Subject: Six-axis robot arm for grinding cells

We build belt grinders and sell them through dealers. Their customers now ask for a robot to feed the machine, so we want our own six-axis industrial robot arm, about 400 a year. The control cabinet is a separate job.

The arm must carry 20 kg at 1,850 mm reach, measured from the first axis to the tool face. Allow for a load centre 100 mm in front of that face and 100 mm off its axis. It should cover at least 270 degrees around the base and make a half turn, fully loaded and stretched, within 2.5 seconds. We need ±0.1 mm repeatability. Nothing may drop when the power fails.

Supply is 220 V, with 6 kW for the motors. The shop is dusty: IP40 will do for the body, but the wrist works beside the belt and needs IP54. It must pass between guards 230 mm apart.

Existing pedestals take four M16 bolts on a 290 mm square. Existing tools need eight M6 on a 60 mm circle, a 6 mm pin on the same circle and a 25 mm centring bore. Customers without a pedestal bolt the arm to concrete, within 800 x 800 mm of floor. Dealers lift it with a small hoist, so keep it under 330 kg complete.

Please include a vacuum gripper for flat parts up to 5 kg and about 400 mm long, run from 6 bar shop air.

A dealer's fitter must be able to exchange the wrist on site without remaking any wiring.

The arm should cost us no more than 9,000 euros to build. We are machine builders with two fitters for this line, and all tooling together must stay under 120,000 euros.

---

**What the load asks of each joint**

The worst case for the shoulder is the arm stretched level, with 20 kg centred 100 mm beyond the tool face and 100 mm off its axis. J2 stands 170 mm ahead of J1, so with the wrist tilted to put the load farthest out, it hangs 1.80 m from J2. With estimated link masses, the holding torque is 9.81 × (20×1.80 + 5×1.58 + 14×1.30 + 28×0.80 + 25×0.36) = 920 N m. The same sum about J3 gives about 350 N m.

At the wrist, the load centre lies √(219² + 100²) = 241 mm from the J5 axis: 196 N × 0.241 m = 47 N m, or about 50 with the wrist's own weight. J4 sees the same when the wrist is bent square. J6 sees 196 × 0.1 = 20 N m.

**Six drives within 6 kW**

Two 2 kW motors, one of 1 kW, two of 400 W and one of 200 W add up to 6 kW. After losses and the reducers' own limits, the continuous ratings are:

- J1: 980 N m
- J2: 980 N m against 920
- J3: 412 against 350
- J4: 66 against 50
- J5: 63 against 50
- J6: 38 against 20

J1 to J4 have cycloidal reducers, which bring their own angular-contact bearings. J5 and J6 have strain-wave units with crossed rollers, which are short enough for the wrist. J2's bearings also pass J1's swing torque as a tilting moment, up to 980 N m in steady use. The supplier must confirm that rating.

For the half turn, I take an estimated 175 kg m² about J1. At 980 N m it gains 5.6 rad/s², and its top speed is 110 degrees/s, or 1.92 rad/s. The swing takes 3.14/1.92 + 1.92/5.6 = 2.0 s.

**Cables through the first axis**

A motor in line with J1 is simplest, but it fills the middle and sends the cables round the outside in a loop that must follow 310 degrees of turn. I stand the motor beside the axis instead. A 21-tooth pinion drives an 89-tooth wheel on a hollow reducer, and the cables pass through a sleeve of 57 mm bore. They twist 155 degrees over about 340 mm, or 456 degrees per metre.

The place of this gear pair matters for repeatability. Its 0.06 mm backlash comes before the 36.75:1 reducer, so at the tool it is 0.06/89/36.75 × 1,850 = 0.034 mm. After the reducer it would be 1.25 mm. Both gears are 42CrMo4, hobbed from quenched and tempered bar.

**One arm on one side**

A forked upper arm would need a second bearing at each end and line boring. A single arm on the right needs neither, because the reducers carry the joints. It bows outward between its hubs, and the forearm stays in the middle plane.

At its waist the arm is 130 x 73 mm with walls of about 10 mm. The bending moment there is about 570 N m and the section modulus about 115,000 mm³, which gives 5 MPa, or 5 × 2.7 × 3 = 41 MPa at J2's peak torque and the hatch opening's edge, against about 60 in fatigue for A356-T6. Strength under the working load is no issue; stiffness and pouring set the wall.

Weight does matter. J2 has 60 N m to spare, or 8 kg at the elbow. The elbow casting weighs roughly 11 kg in aluminium; in iron, 2.6 times as dense, it would gain about 18 kg. So the structural castings from the upper arm outward are A356, heat treated to T6. The base is grey iron and the turret ductile iron: their weight loads no joint above the first, and both cost less per casting.

Full-torque M12 screws would crush the aluminium. About 66 kN under an 18 mm head on a 13.5 mm hole is 590 MPa. A 5 mm hard steel plate under the heads spreads it over a 28 mm circle, or about 140 MPa.

**A wrist that fits between the guards**

With the J5 motor in line with its reducer, the wrist would be about 300 mm wide. I lay the motor across the fork, 152.5 mm behind the axis, and drive the reducer by an 8 mm toothed belt at 1:1. The motor sits on a slotted plate that slides to tension it. The wrist is then 202 mm over its covers. A special, shorter reducer would make it narrower, but the cost aim favours a stock sealed unit.

**Sand castings within the tooling budget**

There are eleven different castings, so 120,000 euros leaves about 10,900 for each pattern with its core boxes. That rules out permanent dies for pieces this size and suits sand casting at 400 a year. It asks for draft, generally 1.5 degrees, and 3 mm of stock on most fitting faces. Round pieces are turned, and plates and brackets are laser-cut, so they need no patterns.

**Stops, brakes and floor**

Every motor has a spring-applied brake. J1 to J3 also have steel stop dogs with polyurethane buffers. J2 at full speed and load carries an estimated 440 J, which crushes a buffer for good; it is then renewed. J4 to J6 rely on software limits.

Stretched out, the arm tips with about 1,100 N m. Towards the rear edge of the floor plate, 250 mm from J1, the weight resists only 300 × 9.81 × 0.25 = 740 N m. Four M16 anchors therefore tie the plate to the concrete. If J2 hits its rear stop, 65 kN × 0.128 m pulls the front pair, 260 mm from that edge, with about 16 kN each; the anchors' maker must confirm that.

**The gripper**

Two 52 mm suction cups stand 310 mm apart on slotted aluminium rails. At 60 kPa of vacuum each holds 127 N, so the pair has five times the weight of a 5 kg part.

**Wiring, assembly and service**

Power and signals enter through two sockets behind the base. The harness runs up through J1, inside the upper arm, in conduit loops past J2 and J3, and through the hollow J4. It ends in plugs under the wrist's left cover, so the wrist comes off once the air hose, the cover, the plugs, six screws and the split seal round the cables are undone.

The two fitters build the turret onto the base, then add the J2 drive and the arm. Elbow and wrist are built on the bench. The harness is drawn in before the forearm slides over its tail. Two cells keep the encoder counts; a small board joins them through diodes, so either can be disconnected while the other works.

**Check against the brief**

- Payload and reach: payload not yet shown, as J2's margin of 6% rests on estimated masses, which must be worked out from the model, and its tilting rating is to be confirmed; reach met, 170 + 730 + √(825² + 100²) + 119 = 1,850 mm.
- Turn around the base: met, 310 degrees.
- Half turn: 2.0 s calculated, to be tested. At full speed the motors of J1 to J3 reach 2,810 to 2,950 rpm, above their 2,000 rpm rating point, and those of J5 and J6 reach 3,200 and 5,000 against 3,000. All five need the motor maker's confirmation.
- Repeatability: to be tested.
- Holding without power: brakes fitted on all axes, holding torque to be tested. Missed for the gripped part: the gripper has no vacuum store, so the air valve at the cabinet must stay open without power. The shop's compressor stops too, so before release the ejector needs a non-return valve and a vacuum store, with a blow-off to let the part go. The one hose along the arm feeds only the ejector, so the blow-off's air line has to be worked out, with the store's size and place; how long they hold 5 kg has to be tested.
- Supply: met, 220 V and 6 kW of motors.
- IP40: missed at the upper arm, which is open at its hubs and two tie slots and needs covers there, and at the open rear end of the J4 sleeve, which needs a seal round its cables; the rest is to be tested.
- IP54: missed as yet; the wrist has gaskets, a sealed J5 reducer and a J6 reducer specified with a sealed output, but that unit may be longer than the 36 mm drawn, which would lengthen the wrist. Before release its maker must confirm the length, and the wrist must then be tested.
- Guards: met, 202 mm.
- Pedestal and tool patterns: met, four M16 on a 290 mm square; eight M6 and a 6 mm pin on a 60 mm circle, with a 25 mm bore.
- Floor space: 580 x 716 mm over the sockets; not shown with the cabinet's plugs and cables, which must be chosen to fit the 84 mm left.
- Mass: met, 283 kg with floor plate and gripper. Lifting points for the hoist must still be added to the model.
- Gripper: lifting met by calculation at 60 kPa; side grip against the belt to be tested.
- Wrist exchange: met in layout, with no wiring to remake. J5 and J6 lose their encoder counts when unplugged and must be set to zero again.
- Build cost and tooling: not costed; quotes must be added up before release.
- 400 a year with two fitters: not shown; the assembly hours have to be worked out.

The cables are the main weak spot. The J6 lead bends on 12 to 15 mm where 20 is usual, and the conduit loops on 32 and 44 mm where 62 is usual. J1's twist of 456 degrees per metre also exceeds the usual 360. This stays open: the loops and J1's free length must grow, or the cable makers must confirm these values, and their life must be tested. The foundry's T6 treatment is not checked in our shop, and the gripper rails are too long to tumble, so their ends are brushed by hand. An untreated casting could settle under its carrier screws and let the arm work loose, so the castings' order calls for the foundry's hardness readings with each lot. The model still lacks the ejector's non-return valve, vacuum store and blow-off.

design.py (build123d, millimetres) builds the pieces and their assembly, and ends with product, the parts list, where each made piece names the folder of its shop programs. Its other words: bodies: what moves as one, the first standing still; joins: how the copies of a body hold; joints: a tree, each at 0 in the pose drawn; couples: gears, screws, belts and cables; cables: drawn only; order: each copy with the way it comes from, and how far; show: about six seconds of the product at work; stands: false if it is held, hung or bolted down; mounted: what a wall, door or bench holds; carries: the load of its use; yearly: how many are made in a year; spec: the ratings, loads, sizes and flows of such a product; drives: what moves each axis; tools: tool points with their payload; harnesses: wires and cables with their ends, holds and runs, cut to length. Part 1 of 4:

FILE: design.py
"""Six-axis industrial robot arm: 20 kg, 1,850 mm reach, on its floor plate, with a suction fixture."""

import math
from bisect import bisect
from functools import cache
from itertools import accumulate
from typing import NamedTuple

from build123d import *


# ---------------------------------------------------------------- kinds of feature

PITCH = {3: 0.5, 4: 0.7, 5: 0.8, 6: 1, 8: 1.25, 10: 1.5, 12: 1.75, 16: 2}  # ISO 261 coarse
CLEARANCE = {3: 3.4, 4: 4.5, 5: 5.5, 6: 6.6, 8: 9, 10: 11, 12: 13.5, 16: 17.5}  # ISO 273 medium
CAP_HEAD = {3: 5.5, 4: 7, 5: 8.5, 6: 10, 8: 13, 10: 16, 12: 18, 16: 24}  # ISO 4762
HEX_KEY = {3: 2.5, 4: 3, 5: 4, 6: 5, 8: 6, 10: 8, 12: 10, 16: 14}
COUNTERBORE = {3: 6.5, 4: 8, 5: 10, 6: 11, 8: 15, 10: 18, 12: 20, 16: 26}
LEAD_IN = 0.6
EDGE_BREAK = 0.3  # on the cut edges of the castings and of the floor plate
SLOT_ROOM = (1, 0.02)  # of a dowel in its slot, along and across


class Holes(NamedTuple):
    """Like holes in a face whose normal points out of the metal. kind: drill, tap, ream or spot (flat bottom)."""
    name: str
    face: Plane
    spots: list
    kind: str
    d: float
    depth: float
    through: bool = False

    @property
    def drill(self):
        return {"tap": round(self.d - PITCH.get(self.d, 0) + 0.01, 1), "ream": self.d - 0.2}.get(self.kind, self.d)

    @property
    def drilled(self):
        return self.depth + {"tap": 2.5 * PITCH.get(self.d, 0), "ream": 1.5}.get(self.kind, 0)


class Bore(NamedTuple):
    """A round recess from over above a face to depth under it. hole: what is open already; island: a spigot that stays;
    in_line: it is finished from the other side, with the seat that it must run true to."""
    name: str
    face: Plane
    d: float
    depth: float = 0
    over: float = 0
    hole: float = 0
    island: float = 0
    fit: bool = False
    in_line: bool = False


class Pocket(NamedTuple):
    """A recess w by h with corners r; free if it runs out into the air all round."""
    name: str
    face: Plane
    w: float
    h: float
    r: float = 0
    depth: float = 0
    over: float = 0
    free: bool = False


class Bolts(NamedTuple):
    """A screwed joint, in grade 12.9 with medium thread locker; where head or thread is in aluminium it gets half that grade's torque.
    Its face is the parting of the two pieces, with the normal toward the heads. Dowels are pressed into the tapped piece."""
    name: str
    spots: list
    m: int
    length: float
    grip: float
    dowels: tuple = ()
    dowel: tuple = (6, 16)

    @property
    def thread(self):
        return math.ceil(self.length - self.grip + 1.5 * PITCH[self.m])

    def pinned(self, face, through=0):
        return [Holes(self.name + " dowel", face, self.dowels, "ream", self.dowel[0], through or self.dowel[1] / 2 + 0.5, bool(through))] if self.dowels else []

    def slotted(self, face):
        """The last dowel only clocks the clamped piece: it lies in a slot that points at the other dowel, or at the pilot"""
        if not self.dowels:
            return []
        (d, length), (along, across), (*others, last) = self.dowel, SLOT_ROOM, self.dowels
        at, centre = face.from_local_coords(last), face.from_local_coords(others[0] if others else (0, 0))
        slot = Pocket(self.name + " dowel slot", Plane(at, at - centre, face.z_dir), d + along, d + across, 0.4 * d, length / 2 + 0.5)
        return [*self._replace(dowels=others).pinned(face), slot]

    def tapped(self, face, through=0):
        return [Holes(self.name, face, self.spots, "tap", self.m, through or self.thread, bool(through)), *self.pinned(face)]

    def cleared(self, face, sunk=0, below=False):
        """The holes of the clamped piece: sunk is the counterbore's depth; below drills them from the parting."""
        turned = self._replace(spots=[(x, -y) for x, y in self.spots], dowels=[(x, -y) for x, y in self.dowels])
        side, spots = (under(face), turned.spots) if below else (face.offset(self.grip), self.spots)
        seats = [Holes(self.name + " head", face.offset(self.grip + sunk), self.spots, "spot", COUNTERBORE[self.m], sunk)] if sunk else []
        return [*seats, Holes(self.name, side, spots, "drill", CLEARANCE[self.m], self.grip, True), *turned.slotted(under(face))]

    def threads(self, face, depth=0):
        return [{"male": False, "d": self.m, "pitch": PITCH[self.m], "from": face.from_local_coords((x, y, 0)), "to": face.from_local_coords((x, y, -(depth or self.thread)))} for x, y in self.spots]


class Motor(NamedTuple):
    """An AC servo motor: flange face on z = 0, shaft along +z, sockets toward +x."""
    name: str
    frame: float
    lengths: tuple  # stator, brake, encoder
    pilot: float
    shaft: tuple  # diameter, length, key, end thread
    bolts: Bolts
    sockets: tuple  # power and encoder, behind the flange face
    grams: tuple  # stator, rotor, brake, encoder
    plugs: tuple = ("Mini-Fit 2x3", "Micro-Fit 2x4")  # power and encoder
    rear: bool = False  # both sockets face backward, from a box on the brake


class Reducer(NamedTuple):
    """A reducer unit: mounting face on z = 0, output toward +z. Each size is a diameter and the z at which it ends."""
    name: str
    flange: tuple
    back: tuple
    front: tuple
    output: tuple
    bore: float
    case_bolts: Bolts
    output_bolts: Bolts
    ring: float  # bore of the O-ring on the output, inside its screws
    ratio: float
    grams: tuple  # case, output, input, each main bearing


class Gear(NamedTuple):
    module: float
    teeth: int
    z0: float
    z1: float

    @property
    def tip(self):
        return self.module * (self.teeth + 2) / 2


class Clamp(NamedTuple):
    """A polyamide cable clamp on z = 0, its bore along y."""
    bore: float
    height: float

    @property
    def bolts(self):
        return Bolts("clamp screw", grid(self.bore + 22, 0), 5, 12, 7)


class Bracket(NamedTuple):
    """A foot on z = 0 that bends up at y = foot into a leg; the leg's outline and its clamps (u, v, turn) are measured from the end of the bend."""
    foot: float
    angle: float
    leg: list
    clamps: list
    width: float = 40
    heel: float = 9

    @property
    def face(self):
        out, up = polar(BEND_R, self.angle - 90)
        return Plane(Pos(0, self.foot + out, SHEET + BEND_R + up) * Rot(self.angle, 0, 0))

    def seat(self, k=0):
        _, u, v, turn = self.clamps[k]
        return Plane(self.face.location * Pos(u, v) * Rot(0, 0, turn))

    @property
    def cuts(self):
        return [cut for k, (clamp, *_) in enumerate(self.clamps) for cut in clamp.bolts.tapped(self.seat(k), through=SHEET)]


def under(face):
    return Plane(face.origin, face.x_dir, -face.z_dir)


def level(z, x=0, y=0, turn=0):
    return Plane((x, y, z), polar(1, turn), (0, 0, 1))


def right(y, x=0, z=0, toward=(1, 0, 0)):
    return Plane((x, y, z), toward, (0, -1, 0))


def left(y, x=0, z=0, toward=(1, 0, 0)):
    return Plane((x, y, z), toward, (0, 1, 0))


def front(x, z=0, toward=(0, 0, 1)):
    return Plane((x, 0, z), toward, (1, 0, 0))


def rear(x, z=0, toward=(0, 0, 1)):
    return Plane((x, 0, z), toward, (-1, 0, 0))


def polar(r, angle):
    return r * math.cos(math.radians(angle)), r * math.sin(math.radians(angle))


def circle(d, count, start=0):
    return tuple(polar(d / 2, start + 360 * k / count) for k in range(count))


def grid(w, h):
    return tuple(dict.fromkeys((i * w / 2, j * h / 2) for i, j in ((1, 1), (-1, 1), (-1, -1), (1, -1))))


# ---------------------------------------------------------------- sizes
# In each link's frame x points forward, y to the robot's left and z up.

SHOULDER_OUT, SHOULDER_UP, ARM_LENGTH, ELBOW_UP, FOREARM_LENGTH, FLANGE_OUT = 170, 494.6, 730, 100, 825, 119
POSE = {"J1": 4.8, "J2": -32, "J3": 14, "J4": 0, "J5": -72, "J6": -18}
RANGE = {"J1": (-155, 155), "J2": (-140, 65), "J3": (-75, 110), "J4": (-180, 180), "J5": (-115, 115), "J6": (-360, 360)}
DRAFT, STOCK, PRESS, FLOAT = 1.5, 3, 0.02, 0.3
BACKLASH = 0.03  # off each gear: 0.06 in a mesh, which at J1 is 0.034 mm at full reach
SHEET, BEND_R = 5, 5  # cable brackets
GASKET, GASKET_GAP, CORD, CORD_GROOVE = 1, 0.8, 2, (2.8, 1.6)  # flat gaskets as cut and as squeezed; O-ring cord, and its groove

PLATE_W, PLATE_L, PLATE_T, PLATE_AHEAD = 580, 620, 18, 60
ANCHORS = [(x, side * y) for x, y in ((-220, 240), (10, 262)) for side in (1, -1)]

FOOT, FOOT_T, BARREL_R, BARREL_WALL, BARREL_TOP = 350, 26, 146, 14, 246
FOOT_BOSS_TOP = FOOT_T + 16
DECK = (160, 190)
BOX_W, BOX_BACK, BOX_TOP, BOX_ROOM, BOX_MID, PANEL_X = 190, -300, 190, (12, 170), 98, -241  # connector box
DRAIN_Z, DRAIN_R = 174, 43  # J1's lower grease port

# A hard stop is a steel dog, tenoned into its casting, with a buffer on each end. Run into at full speed and load, J1 brings 320 J, J2 440 J and J3 100 J:
# that crushes the buffer to about a third, with 65 kN at most, and it is then renewed.
DOG_W, DOG_H, DOG_L, DOG_MITRE, TENON_L, TENON_H, BUFFER_UP = 35, 50, 58, 13, 48, 8, 22
BIG_BUFFER, SMALL_BUFFER, BUFFER_STUD = (40, 30), (30, 15), (8, 8)  # diameter and length
STOP_R, J2_LUG_Y, J3_STOP_TURN, J3_STOP_Y = {"J1": 200, "J2": 128, "J3": 110}, -92, 5, -126
# At zero, a gauge pin passes from link to link at J1 to J3, and a gauge key lies in a slot on each side of J4 to J6
ZERO_PIN, ZERO_KEY, ZERO_AT = 8, 6, {"J1": (-152, 0), "J2": (-65, 96), "J3": (-59, -86)}

TURRET_R, TURRET_UNDER, TURRET_RIM, HAT_R, HAT_TOP, GEAR_ROOM_R, GEAR_ROOM_TOP = 165, 250, 280, 110, 346, 96, 320
J1_MOTOR_ANGLE, RING_R, RING_Y, WEB_Y = 125, 135, (-48, 22), (-26, 12)
J1_PINION, J1_WHEEL = Gear(2, 21, 28, 52), Gear(2, 89, 0, 20)
J1_WHEEL_Z = 296
TOWER_H, TOWER_R, TOWER_WALL, TOWER_ROOF, TOWER_MOUTH = 100, (39, 34), 5, 12, 40

# Upper arm: place along it, outer y, inner y, half width.
ARM_ROWS = [(-102, -172, -100, 102), (10, -184, -100, 102), (120, -208, -114, 92), (260, -232, -150, 74), (400, -239, -166, 65),
            (540, -221, -159, 65), (640, -195, -139, 73), (722, -181, -122, 79), (809, -172, -122, 79)]
ARM_ROOM = [(40, -178, -134, 30), (105, -192, -134, 34), (190, -210, -142, 72), (260, -221, -160, 63), (400, -229, -176, 55),
            (540, -211, -169, 54), (610, -194, -160, 36), (665, -181, -147, 28), (705, -176, -146, 28)]
ARM_FULLNESS = 7
LOWER_HUB, UPPER_HUB = (92, 77, -124), (72, 61, -140)  # boss radius, recess radius, y of the recess's floor
HATCH_Z, HATCH_Y, HATCH_L, HATCH_W = 420, -162, 130, 84
PRESSURE_PLATE_T = 5
HUB_BRACKET_TURNS = (155, 40)

DRUM_R, DRUM_Y = 90, (-80, 60)
BULKHEAD_Y = (-46, -22)
BLOCK_X, BLOCK_Z, BLOCK_HALF = (90, 202), (24, 218), 70
J4_FACE, COLLAR_D, COLLAR_L = 212, 146, 24
J4_PINION, J4_WHEEL = Gear(1.5, 29, 19, 33), Gear(1.5, 70, 0, 12)
J4_WHEEL_X = 111
PAD_X, PAD_TOP, SADDLE_TOP = (116, 168), 226, 92
HOOD_L, HOOD_W, HOOD_H, HOOD_WALL = 128, 96, 82, 4
HOOD_SPOT_FACE = 2  # depth of the screws' seats in its lugs

ROLL_FLANGE_X, FOREARM_END, FOREARM_R, FOREARM_WALL = 266, 586, (51, 36), 6
FOREARM_FLANGE_R = (70, 50)

FORK_R, FORK_TAIL, FORK_TAIL_R, FORK_HALF, FORK_GAP, FORK_THROAT, FORK_SEAT = 64, -160, 58, 75, 50, -84, 60
FORK_WEB, COVER_H, COVER_WALL = 63, 25, 4
BELT_PITCH, BELT_TEETH, BELT_W, PULLEY_TEETH, PULLEY_R, PULLEY_FLANGE_R, PULLEY_FACE = 5, 85, 8, 24, 18.5, 21.5, 9.5  # HTD 425-5M-8
GROOVE_W, GROOVE_DEPTH = 3.2, 2.2
BELT_SPAN = BELT_PITCH * (BELT_TEETH - PULLEY_TEETH) / 2
J5_MOTOR_Y, MOTOR_PLATE_T, PULLEY_Y = -61.5, 6, -93

TILT_R, TILT_HALF, TILT_NOSE, TILT_BACK, J6_PLATE_T = 62, 48, 62, -44, 10
TOOL_D, TOOL_PILOT = 70, 25

HUB_L, HUB_NECK, FIXTURE_T, RAIL, RAIL_L, RAIL_SPAN, CUP_SPAN = 68, 38, 5, 20, 370, 80, 310
CENTRE_PLATE_L, END_PLATE_L, STEM_D, CUP_D, EJECTOR_AT = 130, 60, 14, 52, 50

J1_CENTRES = J1_WHEEL.module * (J1_WHEEL.teeth + J1_PINION.teeth) / 2
J4_CENTRES = J4_WHEEL.module * (J4_WHEEL.teeth + J4_PINION.teeth) / 2
J1_MOTOR_AT = polar(J1_CENTRES, J1_MOTOR_ANGLE)

BIG_MOTOR = Motor("AC servo motor 130 frame 220 V 2 kW 9.55 Nm with 24 V brake and 23-bit absolute encoder, shaft oil seal", 130, (140, 50, 32), 110, (22, 50, 6, 6),
                  Bolts("motor screw", circle(145, 4, 45), 8, 25, 12), (100, 165), (6900, 2300, 2100, 400), ("M23 6", "M17 8"))
ELBOW_MOTOR = Motor("AC servo motor 110 frame 220 V 1 kW 4.77 Nm with 24 V brake and 23-bit absolute encoder", 110, (120, 48, 30), 95, (19, 50, 6, 6),
                    Bolts("motor screw", circle(130, 4, 45), 8, 25, 12), (85, 145), (4100, 1300, 1400, 300), ("M23 6", "M17 8"))
ROLL_MOTOR = Motor("AC servo motor 60 frame 220 V 400 W 1.27 Nm with 24 V brake and 23-bit absolute encoder, shaft oil seal, IP65 sockets", 60, (72, 30, 18), 50, (14, 30, 5, 5),
                   Bolts("motor screw", circle(70, 4, 45), 5, 16, 8), (58, 88), (900, 330, 380, 90), ("M12 power 6", "M12 8"))
TILT_MOTOR = ROLL_MOTOR._replace(name=ROLL_MOTOR.name.replace("shaft oil seal, IP65", "rear-facing"), plugs=("Mini-Fit 2x3", "Micro-Fit 2x4"), rear=True)
TOOL_MOTOR = Motor("AC servo motor 60 frame 220 V 200 W 0.64 Nm with 24 V brake and 23-bit absolute encoder, shaft oil seal", 60, (58, 26, 16), 50, (14, 30, 5, 5),
                   Bolts("motor screw", circle(70, 4, 45), 5, 14, 8), (52, 70), (620, 240, 350, 90))
J1_REDUCER = Reducer("hollow cycloidal reducer size 100C, 980 Nm", (250, 24), (210, -12), (200, 54), (170, 64), 90,
                     Bolts("J1 case screw", circle(233, 14), 10, 40, 24), Bolts("J1 carrier screw", circle(134, 9, 10), 12, 45, 24, [polar(67, 30)], (8, 20)), 105, 36.75, (7600, 9200, 1500, 600))
J2_REDUCER = Reducer("cycloidal reducer size 100N, 1000 Nm", (208, 26), (160, -21), (172, 44), (146, 52), 44,
                     Bolts("J2 case screw", circle(190, 16, 11.25), 8, 40, 26), Bolts("J2 carrier screw", circle(114, 9, 30), 12, 50, 24 + PRESSURE_PLATE_T, [polar(57, 90)], (8, 20)), 88, 121, (4700, 5700, 450, 450))
J3_REDUCER = Reducer("cycloidal reducer size 42N, 412 Nm", (160, 18), (130, -22), (132, 34), (110, 42), 23,
                     Bolts("J3 case screw", circle(146, 16, 11.25), 6, 30, 18), Bolts("J3 carrier screw", circle(84, 6), 10, 40, 18 + PRESSURE_PLATE_T, [polar(42, 90)], (8, 20)), 64, 126, (2600, 3100, 600, 250))
J4_REDUCER = Reducer("hollow cycloidal reducer size 10C, 98 Nm", (COLLAR_D, 16), (110, -12), (110, 28), (86, 34), 42,
                     Bolts("J4 case screw", circle(128, 8, 22.5), 6, 45, 33), Bolts("J4 carrier screw", circle(66, 6), 8, 25, 11), 47, 27, (1900, 1900, 450, 170))
J5_REDUCER = Reducer("sealed strain wave reducer size 25, full-length cup, with crossed roller bearing and input shaft on two ball bearings, 63 Nm", (107, -8), (80, -21.5), (86, 10), (68, 20), 30,
                     Bolts("J5 case screw", circle(97, 10), 4, 16, 8), Bolts("J5 output screw", circle(44, 8, 22.5), 5, 12, 4.5), 0, 80, (760, 400, 260, 60))
J6_REDUCER = Reducer("strain wave reducer size 20 with crossed roller bearing and sealed output, 44 Nm", (93, 8), (60, -3), (72, 30), (50, 33), 24,
                     Bolts("J6 case screw", circle(83, 8, 22.5), 5, 30, 8 + J6_PLATE_T), Bolts("J6 output screw", circle(39, 6), 5, 16, 8), 0, 80, (540, 200, 170, 55))

FOOT_BOLTS = Bolts("foot bolt", grid(290, 290), 16, 40, FOOT_T - 2, [(150, 90), (-90, -150)], (8, 20))
J1_SLEEVE_BOLTS = Bolts("sleeve screw", circle(84, 4, 45), 5, 16, 6)
J1_WHEEL_BOLTS = Bolts("wheel screw", circle(104, 6), 6, 20, 10)
J4_SLEEVE_BOLTS = Bolts("sleeve screw", circle(46, 3, 30), 4, 12, 4)
J4_WHEEL_BOLTS = Bolts("wheel screw", circle(60, 4), 5, 12, 6)
CONNECTOR_BOLTS = Bolts("plate screw", grid(160, 160) + grid(0, 160), 5, 14, 6)
PANEL_BOLTS = Bolts("panel screw", grid(96, 150) + grid(96, 0), 5, 10, 2)
SOCKET_SPANS = {"power": 130, "signal": 83}  # bulkhead housings of size 24B and 10B
SOCKET_BOLTS = {name: Bolts("socket screw", grid(span, 32), 4, 10, 5) for name, span in SOCKET_SPANS.items()}
EARTH_BAR_BOLTS, EARTH_WAYS, EARTH_PITCH = Bolts("earth bar screw", grid(90, 0), 4, 14, 9), 9, 8
EARTH_SCREW = Bolts("earth screw", [(0, 0)], 6, 8, 0)  # on a bare spot face
TOWER_BOLTS = Bolts("tower screw", [polar(56, angle) for angle in (190, 222)], 6, 20, 10)
GLAND_BOLTS = Bolts("gland screw", grid(26, 46), 4, 20, 12)
HATCH_BOLTS = Bolts("hatch screw", grid(HATCH_W - 16, HATCH_L - 20), 5, 12, 5)
STOP_BOLTS = Bolts("stop screw", grid(26, 0), 10, 60, 38)
BRACKET_BOLTS = Bolts("bracket screw", grid(24, 0), 6, 14, SHEET)
BASE_BRACKET_BOLTS = BRACKET_BOLTS._replace(length=12)
HUB_BRACKET_BOLTS = BRACKET_BOLTS._replace(length=20, grip=SHEET + PRESSURE_PLATE_T)
HOOD_BOLTS = Bolts("hood screw", grid(26, HOOD_W + 16), 5, 16, 7)
PAD_BOLTS = Bolts("accessory hole", grid(PAD_X[1] - PAD_X[0], 90), 8, 12, 0)
FOREARM_BOLTS = Bolts("forearm screw", circle(118, 6), 8, 25, 12, [polar(59, 30)])
FORK_BOLTS = Bolts("fork screw", circle(85, 6), 6, 20, 9, [polar(42.5, 30)])  # torqued with a ball-end bit, 7 degrees off their axes
COVER_BOLTS = Bolts("cover screw", [polar(FORK_R - 6, a) for a in (-90, 0, 90)] + [(FORK_TAIL + x, y) for x, y in (polar(FORK_TAIL_R - 6, a) for a in (90, 180, 270))], 4, 25, 18)
MOTOR_PLATE_BOLTS = Bolts("plate screw", grid(36, 76), 4, 14, MOTOR_PLATE_T)
J5_MOTOR_BOLTS = ROLL_MOTOR.bolts._replace(length=14)
TRUNNION_BOLTS = Bolts("trunnion screw", circle(79, 6, 30), 4, 12, 5)
CAP_BOLTS = Bolts("cap screw", grid(40, 80), 4, 12, 5)
J6_PLATE_BOLTS = J6_REDUCER.case_bolts._replace(dowels=[(41.5, 0), (-41.5, 0)], dowel=(4, 12))
TOOL_BOLTS = Bolts("tool screw", circle(60, 8, 22.5), 6, 20, 10, [(30, 0)], (6, 12))
HUB_BOLTS = Bolts("hub screw", circle(24, 4, 45), 6, 16, FIXTURE_T)
RAIL_BOLTS = Bolts("rail screw", grid(RAIL_SPAN, 40), 5, 10, FIXTURE_T)
EJECTOR_BOLTS = Bolts("ejector screw", grid(30, 0), 4, 20, 15)
PLUG, DRAIN_PLUG = Bolts("grease plug", [(0, 0)], 8, 8, 0), Bolts("drain plug", [(0, 0)], 12, 10, 0)
J2_PLUG, J3_PLUG = (PLUG._replace(spots=[polar(r, turn)]) for r, turn in ((33, 150), (26, 28)))
BOARD_SPOTS, TRAY_SPOTS = grid(52, 32), grid(60, 0)

TRUNK_CLAMP, CONDUIT_CLAMP, ARM_CLAMP, WRIST_CLAMP, LOOP_CLAMP = Clamp(21, 14), Clamp(32, 20), Clamp(19, 34), Clamp(13, 8), Clamp(8, 12)
J1_SLEEVE, J4_SLEEVE = (57, 65, 194, 96, 2), (24, 30, 184, 56, 1.3)  # bore, outside, length, flange, lead-in for the seal

BASE = Pos(0, 0, PLATE_T) * Rot(0, 0, -90)
TURRET = BASE * Rot(0, 0, POSE["J1"])
UPPER = TURRET * Pos(SHOULDER_OUT, 0, SHOULDER_UP) * Rot(0, -POSE["J2"], 0)
ELBOW = UPPER * Pos(0, 0, ARM_LENGTH) * Rot(0, -POSE["J3"], 0)
FORE = ELBOW * Pos(0, 0, ELBOW_UP) * Rot(POSE["J4"], 0, 0)
FORK = FORE * Pos(FOREARM_LENGTH, 0, 0)
WRIST = FORK * Rot(0, -POSE["J5"], 0)
TOOL = WRIST * front(FLANGE_OUT, toward=(0, 1, 0)).location * Rot(0, 0, POSE["J6"])

# ---------------------------------------------------------------- features


def chamfered(profile):
    """The corners of an outline; a third number breaks that corner by so much."""
    points = []
    for before, (u, v, *edge), after in zip(profile[-1:] + profile[:-1], profile, profile[1:] + profile[:1]):
        steps = [(other, edge[0] / math.dist(other[:2], (u, v))) for other in (before, after)] if edge else [(after, 0)]
        points += [(u + (other[0] - u) * share, v + (other[1] - v) * share) for other, share in steps]
    return points


def outline(profile, plane, cast=True):
    """A closed sketch; a third number is that corner's radius if cast, else its chamfer."""
    with BuildSketch(plane) as sketch:
        Polygon(*([p[:2] for p in profile] if cast else chamfered(profile)), align=None)
        for u, v, radius in (p for p in profile if cast and len(p) == 3):
            fillet(sketch.vertices().sort_by_distance((u, v))[0], radius)
    return sketch.sketch


def spin(profile, about=Plane.XY, mode=Mode.ADD, cast=False):
    """Revolves (radius, height) corners about a plane's normal."""
    revolve(outline(profile, Plane(about.origin, about.x_dir, -about.y_dir), cast), Axis(about.origin, about.z_dir), mode=mode)


def tube(inner, outer, z0, z1, about=Plane.XY, mode=Mode.ADD):
    spin([(inner / 2, z0), (outer / 2, z0), (outer / 2, z1), (inner / 2, z1)], about, mode)


def pad(face, w, h, r, height, taper=0, mode=Mode.ADD, spots=((0, 0),)):
    """Extrudes rectangles with round corners from a face."""
    with BuildSketch(face) as sketch, Locations(*spots):
        RectangleRounded(w, h, r) if r else Rectangle(w, h)
    extrude(sketch.sketch, height, taper=taper, mode=mode)


def posts(face, spots, d, height, taper=0, mode=Mode.ADD):
    with BuildSketch(face) as sketch, Locations(*spots):
        Circle(d / 2)
    extrude(sketch.sketch, height, taper=taper, mode=mode)


def hexagon(face, across, height, mode=Mode.ADD):
    with BuildSketch(face) as sketch:
        RegularPolygon(across / 2, 6, major_radius=False)
    extrude(sketch.sketch, height, mode=mode)


def drawn(sketch, y0, y1, edge=0):
    """A solid drawn with draft both ways from a sketch on the parting, its edges rounded."""
    face = sketch.face() if sum(sketch.face().normal_at()) > 0 else -sketch.face()
    with BuildPart() as solid:
        extrude(face, y1, taper=DRAFT)
        extrude(-face, -y0, taper=DRAFT)
        if edge:
            ends = solid.faces().sort_by(Axis((0, 0, 0), face.normal_at()))
            fillet(ends[0].edges() + ends[-1].edges(), edge)
    return solid.part


def machine(cuts):
    """Takes a list of Holes, Bores and Pockets out of the piece that is being built."""
    for cut in cuts:
        if isinstance(cut, Pocket):
            pad(cut.face.offset(cut.over), cut.w, cut.h, cut.r, -cut.over - cut.depth, mode=Mode.SUBTRACT)
        elif isinstance(cut, Bore):
            r, inner = cut.d / 2, cut.island / 2
            mouth = [(r, -LEAD_IN), (r + LEAD_IN, 0)] if cut.fit and not inner else [(r, cut.over)]
            spigot = [(inner - LEAD_IN, 0), (inner, -LEAD_IN)] if cut.fit and inner else [(inner, cut.over)]
            spin([(inner, -cut.depth), (r, -cut.depth), *mouth, *spigot], cut.face, Mode.SUBTRACT)
        elif cut.through or cut.kind == "spot":
            posts(cut.face, cut.spots, cut.d, -cut.depth, mode=Mode.SUBTRACT)
        else:
            point = cut.drill / 2 * math.tan(math.radians(20))
            with BuildPart(mode=Mode.PRIVATE) as hole:
                spin([(0, 0), (cut.d / 2, 0), (cut.d / 2, -cut.depth), (cut.drill / 2, -cut.depth), (cut.drill / 2, -cut.drilled), (0, -cut.drilled - point)])
            add([cut.face.location * Pos(spot) * hole.part for spot in cut.spots], mode=Mode.SUBTRACT)


def section(z, y0, y1, half, fullness):
    """A full, nearly square section of the upper arm; both halves lean in from the parting x = 0 by the draft."""
    mid, deep, lean, edges = (y0 + y1) / 2, (y1 - y0) / 2, math.tan(math.radians(DRAFT)) * half, []
    for side in (half, -half):
        turns = [k * math.pi / 400 for k in range(401)]
        rise = [math.sin(t) ** (2 / fullness) if 0 < k < 400 else 0 for k, t in enumerate(turns)]
        fine = [Vector(side * r, mid + (deep - lean * r) * math.copysign(abs(math.cos(t)) ** (2 / fullness), math.cos(t)), z) for t, r in zip(turns, rise)]
        run = [0, *accumulate((b - a).length for a, b in zip(fine, fine[1:]))]
        spots = [(bisect(run, s := run[-1] * k / 16) - 1, s) for k in range(1, 16)]
        points = [fine[0], *(fine[i] + (fine[i + 1] - fine[i]) * ((s - run[i]) / (run[i + 1] - run[i])) for i, s in spots), fine[-1]]
        ways = [Vector(way * side, -lean, 0).normalized() * (run[-1] / 16) for way in (1, -1)]
        edges.append(Edge.make_spline(points, ways, parameters=list(range(17)), scale=False))
    return Wire(edges)


def flowing(rows, fullness, count):
    """A loft through rows, taken at even steps on curves that never overshoot them."""
    steps = [math.hypot(b[0] - a[0], b[3] - a[3]) for a, b in zip(rows, rows[1:])]
    rates = [[(v - u) / h for u, v in zip(a, b)] for a, b, h in zip(rows, rows[1:], steps)]
    slopes = [rates[0], *([2 * p * q / (p + q) if p * q > 0 else 0 for p, q in zip(a, b)] for a, b in zip(rates, rates[1:])), rates[-1]]
    starts, wires = [0, *accumulate(steps)], []
    for s in (starts[-1] * i / (count - 1) for i in range(count)):
        k = min(bisect(starts, s), len(steps)) - 1
        t, h = (s - starts[k]) / steps[k], steps[k]
        wires.append(section(*[(1 + 2 * t) * (1 - t) ** 2 * a + t * (1 - t) ** 2 * h * p + t * t * (3 - 2 * t) * b + t * t * (t - 1) * h * q
                               for a, b, p, q in zip(rows[k], rows[k + 1], slopes[k], slopes[k + 1])], fullness))
    return Solid.make_loft(wires)


def barrel(tip, inner, way):
    """Rows that close an end of the arm round about its joint, from the tip inward."""
    rows = []
    for angle in range(6, 91, 6):
        along, half = polar(tip[3], angle)
        share = (tip[3] - along) / abs(inner[0] - tip[0])
        rows.append((tip[0] + way * (tip[3] - along), tip[1] + (inner[1] - tip[1]) * share, tip[2], half))
    return rows


def oval(plane, grow=0):
    """The side outline of the wrist."""
    slope = 90 + math.degrees(math.asin((FORK_R - FORK_TAIL_R) / -FORK_TAIL))
    (x0, y0), (x1, y1) = polar(FORK_R + grow, slope), polar(FORK_TAIL_R + grow, slope)
    with BuildSketch(plane) as sketch:
        with BuildLine():
            ThreePointArc((x0, -y0), (FORK_R + grow, 0), (x0, y0))
            Line((x0, y0), (FORK_TAIL + x1, y1))
            ThreePointArc((FORK_TAIL + x1, y1), (FORK_TAIL - FORK_TAIL_R - grow, 0), (FORK_TAIL + x1, -y1))
            Line((FORK_TAIL + x1, -y1), (x0, -y0))
        make_face()
    return sketch.sketch


# ---------------------------------------------------------------- castings
# Each has a body and cores as cast, with stock on its fitting faces, and a list of what is machined.
# The aluminium links, from the upper arm to the tilting body, come from the foundry heat treated to T6, with hardness readings for each lot.


def dog_seat(face, through=0):
    """The slot and the screw holes for a stop dog."""
    return [Pocket("dog slot", face, TENON_L, DOG_W + 16, 7, TENON_H), *STOP_BOLTS.tapped(face.offset(-TENON_H), through)]


def earth_point(face):
    return [Holes("earth face", face.offset(STOCK), [(0, 0)], "spot", 20, STOCK), *EARTH_SCREW.tapped(face)]


def zero_hole(face, depth, through=False):
    return Holes("zero pin", face, [(0, 0)], "ream", ZERO_PIN, depth, through)


def zero_slot(face, floor, angle, depth):
    """A slot for the zero key, from the radius floor out through a rim."""
    return Pocket("zero slot", Plane(face.location * Rot(0, 0, angle) * Pos(floor + 7, 0)), 14, ZERO_KEY, 2.2, depth)


def casting(body, cores, cuts):
    with BuildPart() as piece:
        add(body)
        for core in cores:
            add(core, mode=Mode.SUBTRACT)
        machine(cuts)
    return piece.part


J1_SEAT = under(level(TURRET_UNDER))
J1_OUTPUT = J1_SEAT.offset(J1_REDUCER.output[1])
DECK_UNDER = under(level(DECK[0] + 2))
CONNECTOR_SEAT = rear(BOX_BACK, BOX_MID)
PANEL_SEAT = left(BOX_W / 2 - 2, PANEL_X, BOX_MID)
BASE_EARTH_SEAT, DRAIN_SEAT = left(52, -216, 44), left(BARREL_R - 5, z=DRAIN_Z)
BASE_CUTS = [
    Pocket("foot", under(level(0, (BOX_BACK + FOOT / 2) / 2)), FOOT / 2 - BOX_BACK + 30, FOOT + 10, over=STOCK, free=True),
    Bore("deck underside", DECK_UNDER, 216, over=2, hole=58),
    Bore("sleeve ring seat", DECK_UNDER, J1_SLEEVE[1] + 2 * CORD_GROOVE[0], CORD_GROOVE[1], hole=58),
    *J1_SLEEVE_BOLTS.tapped(DECK_UNDER),
    *[Pocket("datum edge", under(level(0, *polar(FOOT / 2 + 11, side), side)), 26, FOOT + 10, 11, FOOT_T + 2) for side in (0, -90)],
    Bore("deck", level(DECK[1]), 216, over=STOCK, hole=58),
    Bore("rim", level(BARREL_TOP), 2 * BARREL_R + 4, over=STOCK, hole=250),
    Pocket("lug top", level(BARREL_TOP, -STOP_R["J1"] + 18), 100, 64, 11, over=STOCK), zero_hole(level(BARREL_TOP, *ZERO_AT["J1"]), 14),
    Bore("carrier pilot", level(DECK[1]), J1_REDUCER.output[0], DECK[1] - J1_OUTPUT.origin.Z, hole=58, fit=True),
    *J1_REDUCER.output_bolts.cleared(J1_OUTPUT, below=True),
    Bore("sleeve bore", under(J1_OUTPUT), J1_SLEEVE[1], J1_OUTPUT.origin.Z - DECK[0] - 1, hole=58, fit=True),
    Holes("grease way", under(J1_OUTPUT), [(0, DRAIN_R)], "drill", 8, J1_OUTPUT.origin.Z - DRAIN_Z),
    *FOOT_BOLTS.cleared(Plane.XY, sunk=FOOT_BOSS_TOP - FOOT_BOLTS.grip, below=True),
    Pocket("connector face", CONNECTOR_SEAT, 210, BOX_W + 20, over=6, free=True), *CONNECTOR_BOLTS.tapped(CONNECTOR_SEAT),
    Pocket("panel face", left(BOX_W / 2 - 2, PANEL_X - 10, BOX_MID), 138, 174, 11, over=8), *PANEL_BOLTS.tapped(PANEL_SEAT), *earth_point(BASE_EARTH_SEAT),
    Holes("drain face", DRAIN_SEAT.offset(STOCK), [(0, 0)], "spot", 20, STOCK), *DRAIN_PLUG.tapped(DRAIN_SEAT),
    Holes("grease way", DRAIN_SEAT, [(0, 0)], "drill", 10, DRAIN_SEAT.origin.Y - DRAIN_R + 2)]


@cache
def base_body():
    with BuildPart() as body:
        pad(level(-STOCK), FOOT, FOOT, 30, FOOT_T + STOCK, DRAFT)
        fillet(body.edges().group_by(Axis.Z)[-1], 4)
        spin([(0, 0), (BARREL_R + 22, 0), (BARREL_R + 22, FOOT_T - 2), (BARREL_R, FOOT_T + 4, 20), (BARREL_R - 5, BARREL_TOP + STOCK), (0, BARREL_TOP + STOCK)], cast=True)
        with BuildPart() as box:
            pad(level(-STOCK, (BOX_BACK - 6 - 60) / 2), -BOX_BACK + 6 - 60, BOX_W + 12, 10, BOX_TOP + STOCK, 1.2)
            fillet(box.edges().group_by(Axis.Z)[-1], 4)
        lug = [(-130, 15), (-222, 27, 5), (-222, -27, 5), (-130, -15)]  # J1 stop lug
        extrude(outline(lug, level(BOX_TOP - 4)), BARREL_TOP + STOCK - BOX_TOP + 4, taper=DRAFT)
        for x, y in FOOT_BOLTS.spots:
            spin([(0, FOOT_T - 2), (25, FOOT_T - 2), (23, FOOT_BOSS_TOP, 4), (0, FOOT_BOSS_TOP)], level(0, x, y), cast=True)
    return body.part


@cache
def base_cores():
    room = BARREL_R - BARREL_WALL
    with BuildPart() as core:
        spin([(0, -45), (room - 3, -45), (room, -STOCK), (room - 4, DECK[0], 16), (29, DECK[0]), (29, DECK[1] + STOCK), (room - 4, DECK[1] + STOCK, 12),
              (room - 2, BARREL_TOP + STOCK), (room - 5, BARREL_TOP + 40), (0, BARREL_TOP + 40)], cast=True)
        pad(rear(-100, BOX_MID - 8), 136, 150, 12, 75)
        pad(rear(-165, sum(BOX_ROOM) / 2), BOX_ROOM[1] - BOX_ROOM[0], BOX_W - 32, 12, -BOX_BACK - 165 - 16)
        pad(rear(BOX_BACK + 20, BOX_MID), 140, 140, 12, 40)
        pad(left(60, PANEL_X, BOX_MID), 76, 134, 12, 55)
        pad(BASE_EARTH_SEAT.offset(STOCK - 1), 14, 48, 5, -20, mode=Mode.SUBTRACT, spots=[(0, 17)])  # earth post
    return [core.part]


def make_base():
    return casting(base_body(), base_cores(), BASE_CUTS)


J1_MOTOR_SEAT = under(level(HAT_TOP, *J1_MOTOR_AT, J1_MOTOR_ANGLE + 90))
J2_SEAT = right(RING_Y[0], SHOULDER_OUT, SHOULDER_UP)
J2_MOTOR_SEAT = right(0, SHOULDER_OUT, SHOULDER_UP, (0, 0, -1))
J1_BEARING_SEAT = under(level(GEAR_ROOM_TOP))
J1_STOP_SEAT = under(level(TURRET_UNDER, STOP_R["J1"], turn=-90))
J1_PLUG_SEAT, J2_PLUG_SEAT = level(HAT_TOP, -38, -72), left(0, SHOULDER_OUT, SHOULDER_UP + 73)
TURRET_BRACKET_SEAT = level(HAT_TOP, -14, -66, -90)
J1_BEARING, J1_SEAL = (75, 95, 10), (65, 85, 8)  # 6815
TURRET_CUTS = [
    Pocket("underside", J1_SEAT, 2 * STOP_R["J1"] + 56, 2 * TURRET_R + 10, over=STOCK, free=True),
    Bore("J1 pilot", J1_SEAT, J1_REDUCER.back[0], 14, hole=2 * GEAR_ROOM_R, fit=True), *J1_REDUCER.case_bolts.tapped(J1_SEAT), *dog_seat(J1_STOP_SEAT),
    zero_hole(under(level(TURRET_UNDER, *ZERO_AT["J1"])), 36, through=True),
    Bore("bearing face", J1_BEARING_SEAT, 116, over=STOCK, hole=66),
    Bore("bearing seat", J1_BEARING_SEAT, J1_BEARING[1], J1_BEARING[2] + FLOAT, hole=66, fit=True),
    Bore("seal seat", J1_BEARING_SEAT.offset(-J1_BEARING[2]), J1_SEAL[1], J1_SEAL[2] + 1, hole=66, fit=True),
    Bore("sleeve way", J1_BEARING_SEAT.offset(-18), 70, 12, hole=66),
    Pocket("motor pad", under(J1_MOTOR_SEAT), 150, 150, 26, over=STOCK),
    Pocket("bracket pad", level(HAT_TOP, -36, -44), 76, 104, 11, over=STOCK),
    Bore("J1 motor pilot", under(J1_MOTOR_SEAT), BIG_MOTOR.pilot, 7, hole=100, fit=True), *BIG_MOTOR.bolts.tapped(under(J1_MOTOR_SEAT)),
    *BRACKET_BOLTS.tapped(TURRET_BRACKET_SEAT), *TOWER_BOLTS.tapped(level(HAT_TOP)), *PLUG.tapped(J1_PLUG_SEAT, through=23),
    Bore("J2 face", J2_SEAT, J2_REDUCER.flange[0] + 6, over=STOCK, hole=150),
    Bore("J2 pilot", J2_SEAT, J2_REDUCER.back[0], 23, hole=150, fit=True), *J2_REDUCER.case_bolts.tapped(J2_SEAT),
    zero_hole(right(RING_Y[0], SHOULDER_OUT + ZERO_AT["J2"][0], SHOULDER_UP + ZERO_AT["J2"][1]), RING_Y[1] - RING_Y[0], through=True),
    Bore("J2 motor pilot", J2_MOTOR_SEAT.offset(23), BIG_MOTOR.pilot, 23 + STOCK + 1, hole=100, fit=True),
    Bore("J2 motor face", under(J2_MOTOR_SEAT), 176, over=STOCK, hole=100),
    Bore("J2 motor mouth", under(J2_MOTOR_SEAT), BIG_MOTOR.pilot, 1, hole=100, fit=True), *BIG_MOTOR.bolts.tapped(under(J2_MOTOR_SEAT)),
    *PLUG.tapped(J2_PLUG_SEAT, through=26)]


@cache
def turret_body():
    low, ring = TURRET_UNDER - STOCK, right(0, SHOULDER_OUT, SHOULDER_UP)
    with BuildPart() as body:
        spin([(0, low), (TURRET_R, low), (TURRET_R, TURRET_RIM, 8), (HAT_R, TURRET_RIM + 10, 10), (HAT_R - 4, HAT_TOP - 6, 12), (50, HAT_TOP - 1), (0, HAT_TOP - 1)], cast=True)
        with BuildPart() as boss:
            pad(level(TURRET_UNDER + 14, *J1_MOTOR_AT, J1_MOTOR_ANGLE), 142, 142, 30, HAT_TOP + STOCK - TURRET_UNDER - 14)
            fillet(boss.edges().group_by(Axis.Z)[0], 8)
        nose, top = STOP_R["J1"] + 20, TURRET_RIM + 14
        add(drawn(outline([(140, low), (nose, low), (nose, top, 6), (140, top, 6)], Plane.XZ), -40, 40))  # pad of the J1 stop
        pad(level(HAT_TOP - 12, -35, -42), 66, 96, 16, 12 + STOCK)
        add(drawn(outline([(60, low + 20), (140, low + 8), (178, low + 8), (196, 320, 60), (272, 420), (50, 480), (44, HAT_TOP - 10)], Plane.XZ), *WEB_Y, edge=6))
        fillet(body.edges(Select.NEW), 6)
        spin([(0, -RING_Y[1]), (RING_R - 1, -RING_Y[1], 10), (RING_R, 0), (RING_R - 2, -RING_Y[0] - 2, 10), (108, -RING_Y[0] - 2),
              (106, STOCK - RING_Y[0]), (0, STOCK - RING_Y[0])], ring, cast=True)
        spin([(0, -STOCK), (90, -STOCK), (93, -RING_Y[1]), (0, -RING_Y[1])], ring, Mode.SUBTRACT)
        for limit, side in zip(RANGE["J2"], (-1, 1)):  # J2 stop lugs, square to the buffers
            corners = [(108, BIG_BUFFER[1], 3), (147, BIG_BUFFER[1], 4), (143, 46, 6), (121, 62, 10), (114, 104, 6), (68, 104, 3)]
            add(drawn(outline([(u, side * v, r) for u, v, r in corners], Plane(ring.location * Rot(0, 0, 90 + limit + side * (DOG_MITRE + 2)))), J2_LUG_Y, 8))
        add(drawn(outline([(280, 470), (322, 462, 8), (316, 428, 8), (262, 412)], Plane.XZ), -14, 18, edge=4))  # front lug
        fillet(body.edges(Select.NEW), 3)
        with BuildPart():  # gussets
            add(drawn(outline([(116, TURRET_RIM - 10), (140, TURRET_RIM - 10), (140, 380), (116, 380)], Plane.XZ), -90, 90))
            extrude(outline([(-88, TURRET_RIM - 6), (88, TURRET_RIM - 6), (6, 378), (-20, 378)], Plane.YZ), 150, both=True, mode=Mode.INTERSECT)
    return body.part


@cache
def turret_cores():
    with BuildPart() as gears:
        spin([(0, TURRET_UNDER - 50), (GEAR_ROOM_R, TURRET_UNDER - 45), (GEAR_ROOM_R, GEAR_ROOM_TOP + 4, 5), (57, GEAR_ROOM_TOP + 4), (55, GEAR_ROOM_TOP - STOCK),
              (33, GEAR_ROOM_TOP - STOCK), (33, HAT_TOP + 35), (0, HAT_TOP + 38)], cast=True)
        spin([(0, TURRET_RIM), (56, TURRET_RIM, 8), (56, GEAR_ROOM_TOP), (50, GEAR_ROOM_TOP + 10), (50, HAT_TOP + 20), (0, HAT_TOP + 20)], level(0, *J1_MOTOR_AT), cast=True)
    with BuildPart() as shoulder:
        spin([(0, -45), (48, -45), (50, -STOCK), (50, 23), (76, 23), (77, STOCK - RING_Y[0]), (74, 90), (0, 90)], right(0, SHOULDER_OUT, SHOULDER_UP))
    return [gears.part, shoulder.part]


def make_turret():
    return casting(turret_body(), turret_cores(), TURRET_CUTS)


J2_OUTPUT = right(RING_Y[0] - J2_REDUCER.output[1])
J3_OUTPUT = right(DRUM_Y[0] - J3_REDUCER.output[1], z=ARM_LENGTH)
HUBS = [(J2_OUTPUT, J2_REDUCER, LOWER_HUB, J2_PLUG), (J3_OUTPUT, J3_REDUCER, UPPER_HUB, J3_PLUG)]
HUB_PILOT = 4
HATCH_SEAT = left(HATCH_Y, z=HATCH_Z)
ARM_EARTH_SEAT = left(-214, z=HATCH_Z + 26)
J2_STOP_SEAT = left(J2_OUTPUT.origin.Y + HUB_PILOT, z=STOP_R["J2"])
J3_STOP_SEAT = Plane(left(J3_STOP_Y, z=ARM_LENGTH).location * Rot(0, 0, 180 + J3_STOP_TURN) * Pos(0, -STOP_R["J3"]))
HUB_FLOORS = [right(floor, z=face.origin.Z) for face, _, (*_, floor), _ in HUBS]
HUB_BRACKET_SEATS = [Plane(floor.location * Rot(0, 0, turn) * Pos(0, -16)) for floor, turn in zip(HUB_FLOORS, HUB_BRACKET_TURNS)]
# Pads on the inner face, for the J2 dog, the J2 zero pin, and the J3 dog and pin: y, z, half length, and from x to x
ARM_PADS = [(J2_STOP_SEAT.origin.Y, STOP_R["J2"], 21, -42, 42), (J2_STOP_SEAT.origin.Y, ZERO_AT["J2"][1], 12, -75, 2), (J3_STOP_Y, ARM_LENGTH - 104, 28, -68, 36)]
TIE_SLOT_Z = 585  # two slots for the tie of a hose
ARM_CUTS = [
    *[cut for face, reducer, (boss, recess, floor), plugs in HUBS for cut in (
        Bore("hub face", under(face).offset(HUB_PILOT), 2 * boss + 4, over=STOCK),
        Bore("carrier pilot", under(face).offset(HUB_PILOT), reducer.output[0], HUB_PILOT, fit=True),
        Bore("recess floor", right(floor, z=face.origin.Z), 2 * recess - 14, over=STOCK),
        *reducer.output_bolts._replace(grip=face.origin.Y - floor).cleared(face, below=True), *plugs.tapped(right(floor, z=face.origin.Z), through=face.origin.Y - floor))],
    *[Pocket("pad", left(y, (x0 + x1) / 2, z), x1 - x0 + 22, 2 * long + 4, 11, over=STOCK) for y, z, long, x0, x1 in ARM_PADS],
    *dog_seat(J2_STOP_SEAT, through=34), *dog_seat(J3_STOP_SEAT, through=28),
    zero_hole(left(J2_STOP_SEAT.origin.Y, *ZERO_AT["J2"]), 12), zero_hole(left(J3_STOP_Y, ZERO_AT["J3"][0], ARM_LENGTH + ZERO_AT["J3"][1]), 12),
    Pocket("hatch face", HATCH_SEAT, HATCH_W + 14, HATCH_L + 16, 11, over=STOCK), *HATCH_BOLTS.tapped(HATCH_SEAT), *earth_point(ARM_EARTH_SEAT),
    *[cut for seat in HUB_BRACKET_SEATS for cut in HUB_BRACKET_BOLTS.tapped(seat)],
    *[Pocket("tie slot", right(-218, x, TIE_SLOT_Z), 8.4, 26, 3.6, 26) for x in (-26, 26)]]


@cache
def upper_arm_body():
    rows = barrel(*ARM_ROWS[:2], 1) + ARM_ROWS[1:-1] + barrel(ARM_ROWS[-1], ARM_ROWS[-2], -1)[::-1]
    with BuildPart() as body:
        add(flowing(rows, ARM_FULLNESS, 56))
        for face, _, (boss, _, _), _ in HUBS:
            spin([(0, -20), (boss + 1, -20), (boss, HUB_PILOT + STOCK), (0, HUB_PILOT + STOCK)], under(face))
        for y, z, long, x0, x1, deep in [(*place, 32) for place in ARM_PADS] + [(HATCH_Y, HATCH_Z, HATCH_L / 2 + 2, -HATCH_W / 2 - 2, HATCH_W / 2 + 2, 14)]:
            add(drawn(outline([(y - deep, z - long - 3), (y + STOCK, z - long), (y + STOCK, z + long), (y - deep, z + long + 3)], Plane.YZ), x0, x1))
    return body.part


@cache
def upper_arm_cores():
    with BuildPart() as core:
        add(flowing(ARM_ROOM, 5, 28))
        for face, _, (_, recess, floor), _ in HUBS:
            spin([(0, STOCK), (recess - 1, STOCK, 5), (recess + 3, 110), (0, 114)], right(floor, z=face.origin.Z), cast=True)
        pad(HATCH_SEAT.offset(-35), HATCH_W - 30, HATCH_L - 40, 12, 75)
        spin([(0, -20), (11, -20), (8, STOCK - 1), (0, STOCK - 1)], ARM_EARTH_SEAT, Mode.SUBTRACT)  # earth boss
    return [core.part]


def make_upper_arm():
    return casting(upper_arm_body(), upper_arm_cores(), ARM_CUTS)


J3_SEAT = right(DRUM_Y[0])
J3_MOTOR_SEAT = right(DRUM_Y[1], toward=(-1, 0, 0))
J4_SEAT = front(J4_FACE, ELBOW_UP)
J4_MOTOR_SEAT = front(BLOCK_X[0], ELBOW_UP + J4_CENTRES, (0, 0, -1))
J4_BEARING_SEAT = front(J4_WHEEL_X - 2, ELBOW_UP)
J4_BEARING, J4_SEAL = (40, 52, 7), (30, 42, 7)  # 6808
J3_BEARING, J3_SEAL, J3_SEAL_SEAT, J3_BEARING_Y = (25, 42, 9), (25, 52, 7), right(BULKHEAD_Y[0]), BULKHEAD_Y[1] - 5  # 6905
J3_PLUG_SEAT, J4_PLUG_SEAT = level(SADDLE_TOP, 28, -52), left(BLOCK_HALF, 135, ELBOW_UP + 20)
PAD_SEAT = level(PAD_TOP, sum(PAD_X) / 2)
ELBOW_CLAMP_SEAT, ROLL_CLAMP_SEAT = level(SADDLE_TOP, -10, -52), level(SADDLE_TOP, 30, 0, 90)

ELBOW_CUTS = [
    Bore("J3 face", J3_SEAT, 2 * DRUM_R + 2, over=STOCK, hole=122),
    Bore("J3 pilot", J3_SEAT, J3_REDUCER.back[0], 26, hole=122, fit=True), *J3_REDUCER.case_bolts.tapped(J3_SEAT),
    Bore("bulkhead face", J3_SEAL_SEAT, 70, over=STOCK, hole=36),
    Bore("input seal seat", J3_SEAL_SEAT, *J3_SEAL[1:], hole=36, fit=True),
    Bore("input bearing seat", J3_SEAL_SEAT.offset(-J3_SEAL[2]), J3_BEARING[1], BULKHEAD_Y[1] - BULKHEAD_Y[0] - J3_SEAL[2] + 1, hole=36, fit=True),
    zero_hole(right(DRUM_Y[0], *ZERO_AT["J3"]), 84, through=True),
    Bore("J3 motor face", under(J3_MOTOR_SEAT), 154, over=STOCK, hole=86),
    Bore("J3 motor pilot", under(J3_MOTOR_SEAT), ELBOW_MOTOR.pilot, 23, hole=86, fit=True), *ELBOW_MOTOR.bolts.tapped(under(J3_MOTOR_SEAT)),
    *PLUG.tapped(J4_PLUG_SEAT, through=19),
    Bore("J4 face", J4_SEAT, COLLAR_D + 10, over=STOCK, hole=102),
    Bore("J4 pilot", J4_SEAT, J4_REDUCER.back[0], 28, hole=102, fit=True), *J4_REDUCER.case_bolts.tapped(J4_SEAT),
    Bore("bearing face", J4_BEARING_SEAT, 70, over=STOCK),
    Holes("sleeve way", J4_BEARING_SEAT, [(0, 0)], "spot", 34, J4_BEARING_SEAT.origin.X - BLOCK_X[0] + 8, True),
    Bore("bearing seat", J4_BEARING_SEAT, J4_BEARING[1], J4_BEARING[2] + FLOAT, hole=34, fit=True),
    Bore("seal seat", J4_BEARING_SEAT.offset(-J4_BEARING[2]), J4_SEAL[1], J4_SEAL[2] + 1, hole=34, fit=True),
    Pocket("J4 motor face", rear(BLOCK_X[0], 184), 106, 166, over=STOCK + 1),
    Bore("J4 motor pilot", under(J4_MOTOR_SEAT), ROLL_MOTOR.pilot, 19, fit=True),
    *ROLL_MOTOR.bolts.tapped(under(J4_MOTOR_SEAT)), *HOOD_BOLTS.tapped(under(J4_MOTOR_SEAT)),
    Pocket("accessory pads", PAD_SEAT, 90, 130, over=STOCK, free=True), *PAD_BOLTS.tapped(PAD_SEAT),
    Pocket("clamp saddle", level(SADDLE_TOP, 3, -20), 94, 112, 11, over=STOCK),
    *CONDUIT_CLAMP.bolts.tapped(ELBOW_CLAMP_SEAT), *WRIST_CLAMP.bolts.tapped(ROLL_CLAMP_SEAT),
    *PLUG.tapped(J3_PLUG_SEAT), Holes("grease way", J3_PLUG_SEAT, [(0, 0)], "drill", 6, 42)]


@cache
def elbow_body():
    (x0, x1), (z0, z1), wide = BLOCK_X, BLOCK_Z, DRUM_Y[1] + 16
    with BuildPart() as body:
        add(drawn(outline([(0, 0, 15), (28, -78, 15), (x1, z0, 30), (x1, z1, 20), (x0 - STOCK - 1, z1, 14), (x0 - STOCK - 1, 62, 12)], Plane.XZ), -BLOCK_HALF, BLOCK_HALF, edge=7))
        spin([(0, -wide), (DRUM_R - 2, -wide, 4), (DRUM_R, 0), (DRUM_R - 2, STOCK - DRUM_Y[0]), (0, STOCK - DRUM_Y[0])], right(0), cast=True)
        fillet(body.edges(Select.NEW), 6)
        spin([(0, DRUM_Y[1] + STOCK), (78, DRUM_Y[1] + STOCK), (80, wide), (0, wide)], left(0), Mode.SUBTRACT)
        spin([(0, -62), (BLOCK_HALF - 4, -62), (COLLAR_D / 2 + 1, -20, 30), (COLLAR_D / 2 + 1, STOCK), (0, STOCK)], J4_SEAT, cast=True)
        fillet(body.edges(Select.NEW), 6)
        for x in PAD_X:
            add(drawn(outline([(x - 15, z1 - 6), (x + 15, z1 - 6), (x + 13, PAD_TOP + STOCK), (x - 13, PAD_TOP + STOCK)], Plane.XZ), -57, 57))
        add(drawn(outline([(-56, 50), (44, 50), (42, SADDLE_TOP + STOCK), (-54, SADDLE_TOP + STOCK)], Plane.XZ), -64, 22))
        pad(right(-BLOCK_HALF + 10, 120, 23), 38, 32, 6, 62, DRAFT)  # lower J3 stop lug
        fillet(body.edges(Select.NEW), 5)
        with BuildPart():  # upper J3 stop lug, and the gusset that ties it to the drum under the dog's way
            add(drawn(outline([(-45, 60), (-45, 124, 6), (-74, 124, 6), (-91, 98, 4)], Plane.XZ), -122, 8))
            add(drawn(outline([(-46, 72), (-60, 104), (-85, 98), (-82, 25)], Plane.XZ), DRUM_Y[0], 2))
            fillet(edges(Select.NEW).sort_by(Axis.Y)[0], 5)
            spin([(0, 0), (DRUM_R + 2, 0), (DRUM_R + 3, 40), (0, 40)], J3_SEAT.offset(STOCK), Mode.SUBTRACT)
        x, z = ZERO_AT["J3"]
        add(drawn(outline([(x - 12, z + 44), (x - 12, z - 5, 8), (x + 5, z - 14, 8), (x + 26, z + 14)], Plane.XZ), DRUM_Y[0], 2))  # rib for the zero pin
    return body.part


@cache
def elbow_cores():
    floor = J4_BEARING_SEAT.origin.X - J4_FACE
    with BuildPart() as drum:
        dry, wet = (-y for y in BULKHEAD_Y[::-1])  # the bulkhead keeps the grease at the reducer
        spin([(0, -115), (41, -115), (43, -DRUM_Y[1]), (43, 22 - DRUM_Y[1]), (73, 22 - DRUM_Y[1], 8), (73, dry + 8, 8), (38, dry + 8), (34, dry - 2), (24, dry - 2), (18, dry + 6),
              (18, wet + STOCK), (33, wet + STOCK), (35, wet - 2), (61, wet - 2, 4), (61, STOCK - DRUM_Y[0]), (58, 125), (0, 125)], right(0), cast=True)
        extrude(outline([(40, -50), (48, -50), (176, 28, 6), (40, 28)], Plane.XZ.offset(-36)), 36 + dry + 6)
        extrude(outline([(78, -31), (175, 27, 6), (78, 27)], Plane.XZ), 54)
    with BuildPart() as roll:
        spin([(0, floor + STOCK), (32, floor + STOCK), (34, floor - 4), (58, floor - 4, 4), (58, -26), (51, -26), (51, 50), (0, 54)], J4_SEAT, cast=True)
        spin([(0, 16), (29, 16, 3), (29, 40, 5), (0, 40)], J4_MOTOR_SEAT, cast=True)
    with BuildPart() as pockets:
        pad(front(142, 180), 52, 52, 12, 110, spots=grid(0, 62))
        fillet(pockets.edges().group_by(Axis.X)[0], 6)
        tube(0, COLLAR_D + 4, -80, 60, J4_SEAT, Mode.SUBTRACT)
    return [drum.part, roll.part, *pockets.part.solids()]


def make_elbow_housing():
    return casting(elbow_body(), elbow_cores(), ELBOW_CUTS)


FOREARM_L = FOREARM_END - ROLL_FLANGE_X
FOREARM_ROOT, FOREARM_TIP = level(0), under(level(FOREARM_L))
FOREARM_PILOTS, SPIGOT = (96, 68), 4


def scallops(bolts, face, outer, length):
    """Pockets that are milled from the side, and seat the screws' heads."""
    wide, cuts = COUNTERBORE[bolts.m], []
    for spot in bolts.spots:
        out = (face.from_local_coords(spot) - face.origin).normalized()
        side = Plane(face.origin + out * outer + face.z_dir * (bolts.grip + length / 2), face.z_dir, out)
        cuts.append(Pocket(bolts.name + " pocket", side, length, wide + 5, 3.2, outer - math.hypot(*spot) + wide / 2))
    return cuts


FOREARM_CUTS = [
    Bore("root face", under(FOREARM_ROOT), 2 * FOREARM_FLANGE_R[0] + 6, over=STOCK, hole=84),
    Bore("root pilot", under(FOREARM_ROOT), FOREARM_PILOTS[0], SPIGOT + 1, hole=84, fit=True),
    Bore("tip face", under(FOREARM_TIP).offset(SPIGOT), 2 * FOREARM_FLANGE_R[1] + 6, over=STOCK, hole=54),
    Bore("tip spigot", under(FOREARM_TIP).offset(SPIGOT), 2 * FOREARM_FLANGE_R[1] + 14, SPIGOT, island=FOREARM_PILOTS[1] - 0.06, fit=True),
    *FOREARM_BOLTS.cleared(FOREARM_ROOT, below=True), *FORK_BOLTS.cleared(FOREARM_TIP, below=True),
    *scallops(FOREARM_BOLTS, FOREARM_ROOT, FOREARM_FLANGE_R[0] + 1, 34), *scallops(FORK_BOLTS, FOREARM_TIP, FOREARM_FLANGE_R[1] + 1, 34)]


@cache
def forearm_body():
    (root, tip), (big, small) = FOREARM_R, FOREARM_FLANGE_R
    with BuildPart() as body:
        spin([(0, -STOCK), (big, -STOCK), (big, 15, 5), (root, 29, 18), (tip, FOREARM_L - 32, 30), (small, FOREARM_L - 12, 5), (small, FOREARM_L + SPIGOT + STOCK), (0, FOREARM_L + SPIGOT + STOCK)], cast=True)
    return body.part


@cache
def forearm_cores():
    root, tip = (r - FOREARM_WALL for r in FOREARM_R)
    with BuildPart() as core:
        spin([(0, -48), (root - 2, -45), (root - 2, 20), (root - 1, 45), (tip, FOREARM_L - 32), (tip - 2, FOREARM_L - 10), (tip - 2, FOREARM_L + 45), (0, FOREARM_L + 47)])
    return [core.part]


def make_forearm():
    return casting(forearm_body(), forearm_cores(), FOREARM_CUTS)


FORK_NECK = rear(FOREARM_END - FOREARM_LENGTH)
J5_SEAT = left(-FORK_SEAT)
TRUNNION_SEAT = left(FORK_SEAT)
MOTOR_PLATE_SEAT = right(J5_MOTOR_Y, -BELT_SPAN)
MOTOR_PLATE_AHEAD, MOTOR_PLATE_L, MOTOR_PLATE_W, MOTOR_PLATE_R, BELT_SLACK = 6, 76, 90, 14, 4
MOTOR_PLATE_SCREWS = right(J5_MOTOR_Y, MOTOR_PLATE_AHEAD - BELT_SPAN)
COVER_SEATS = [right(-FORK_HALF), left(FORK_HALF)]
TRUNNION_D, J5_BEARING = 66, (50, 65, 7)  # 6810
LOOP_CLAMP_SEAT = left(FORK_WEB, -76, 16, (0, 0, 1))
CABLE_SEAL, CABLE_SEAL_SEAT = (12, 60, 10), FORK_NECK.offset(-SPIGOT - 1)
HOSE_EYE, FORK_EYE_SEAT = PAD_BOLTS._replace(spots=[(0, 0)]), level(66, -150)
J5_ZERO_R = 57
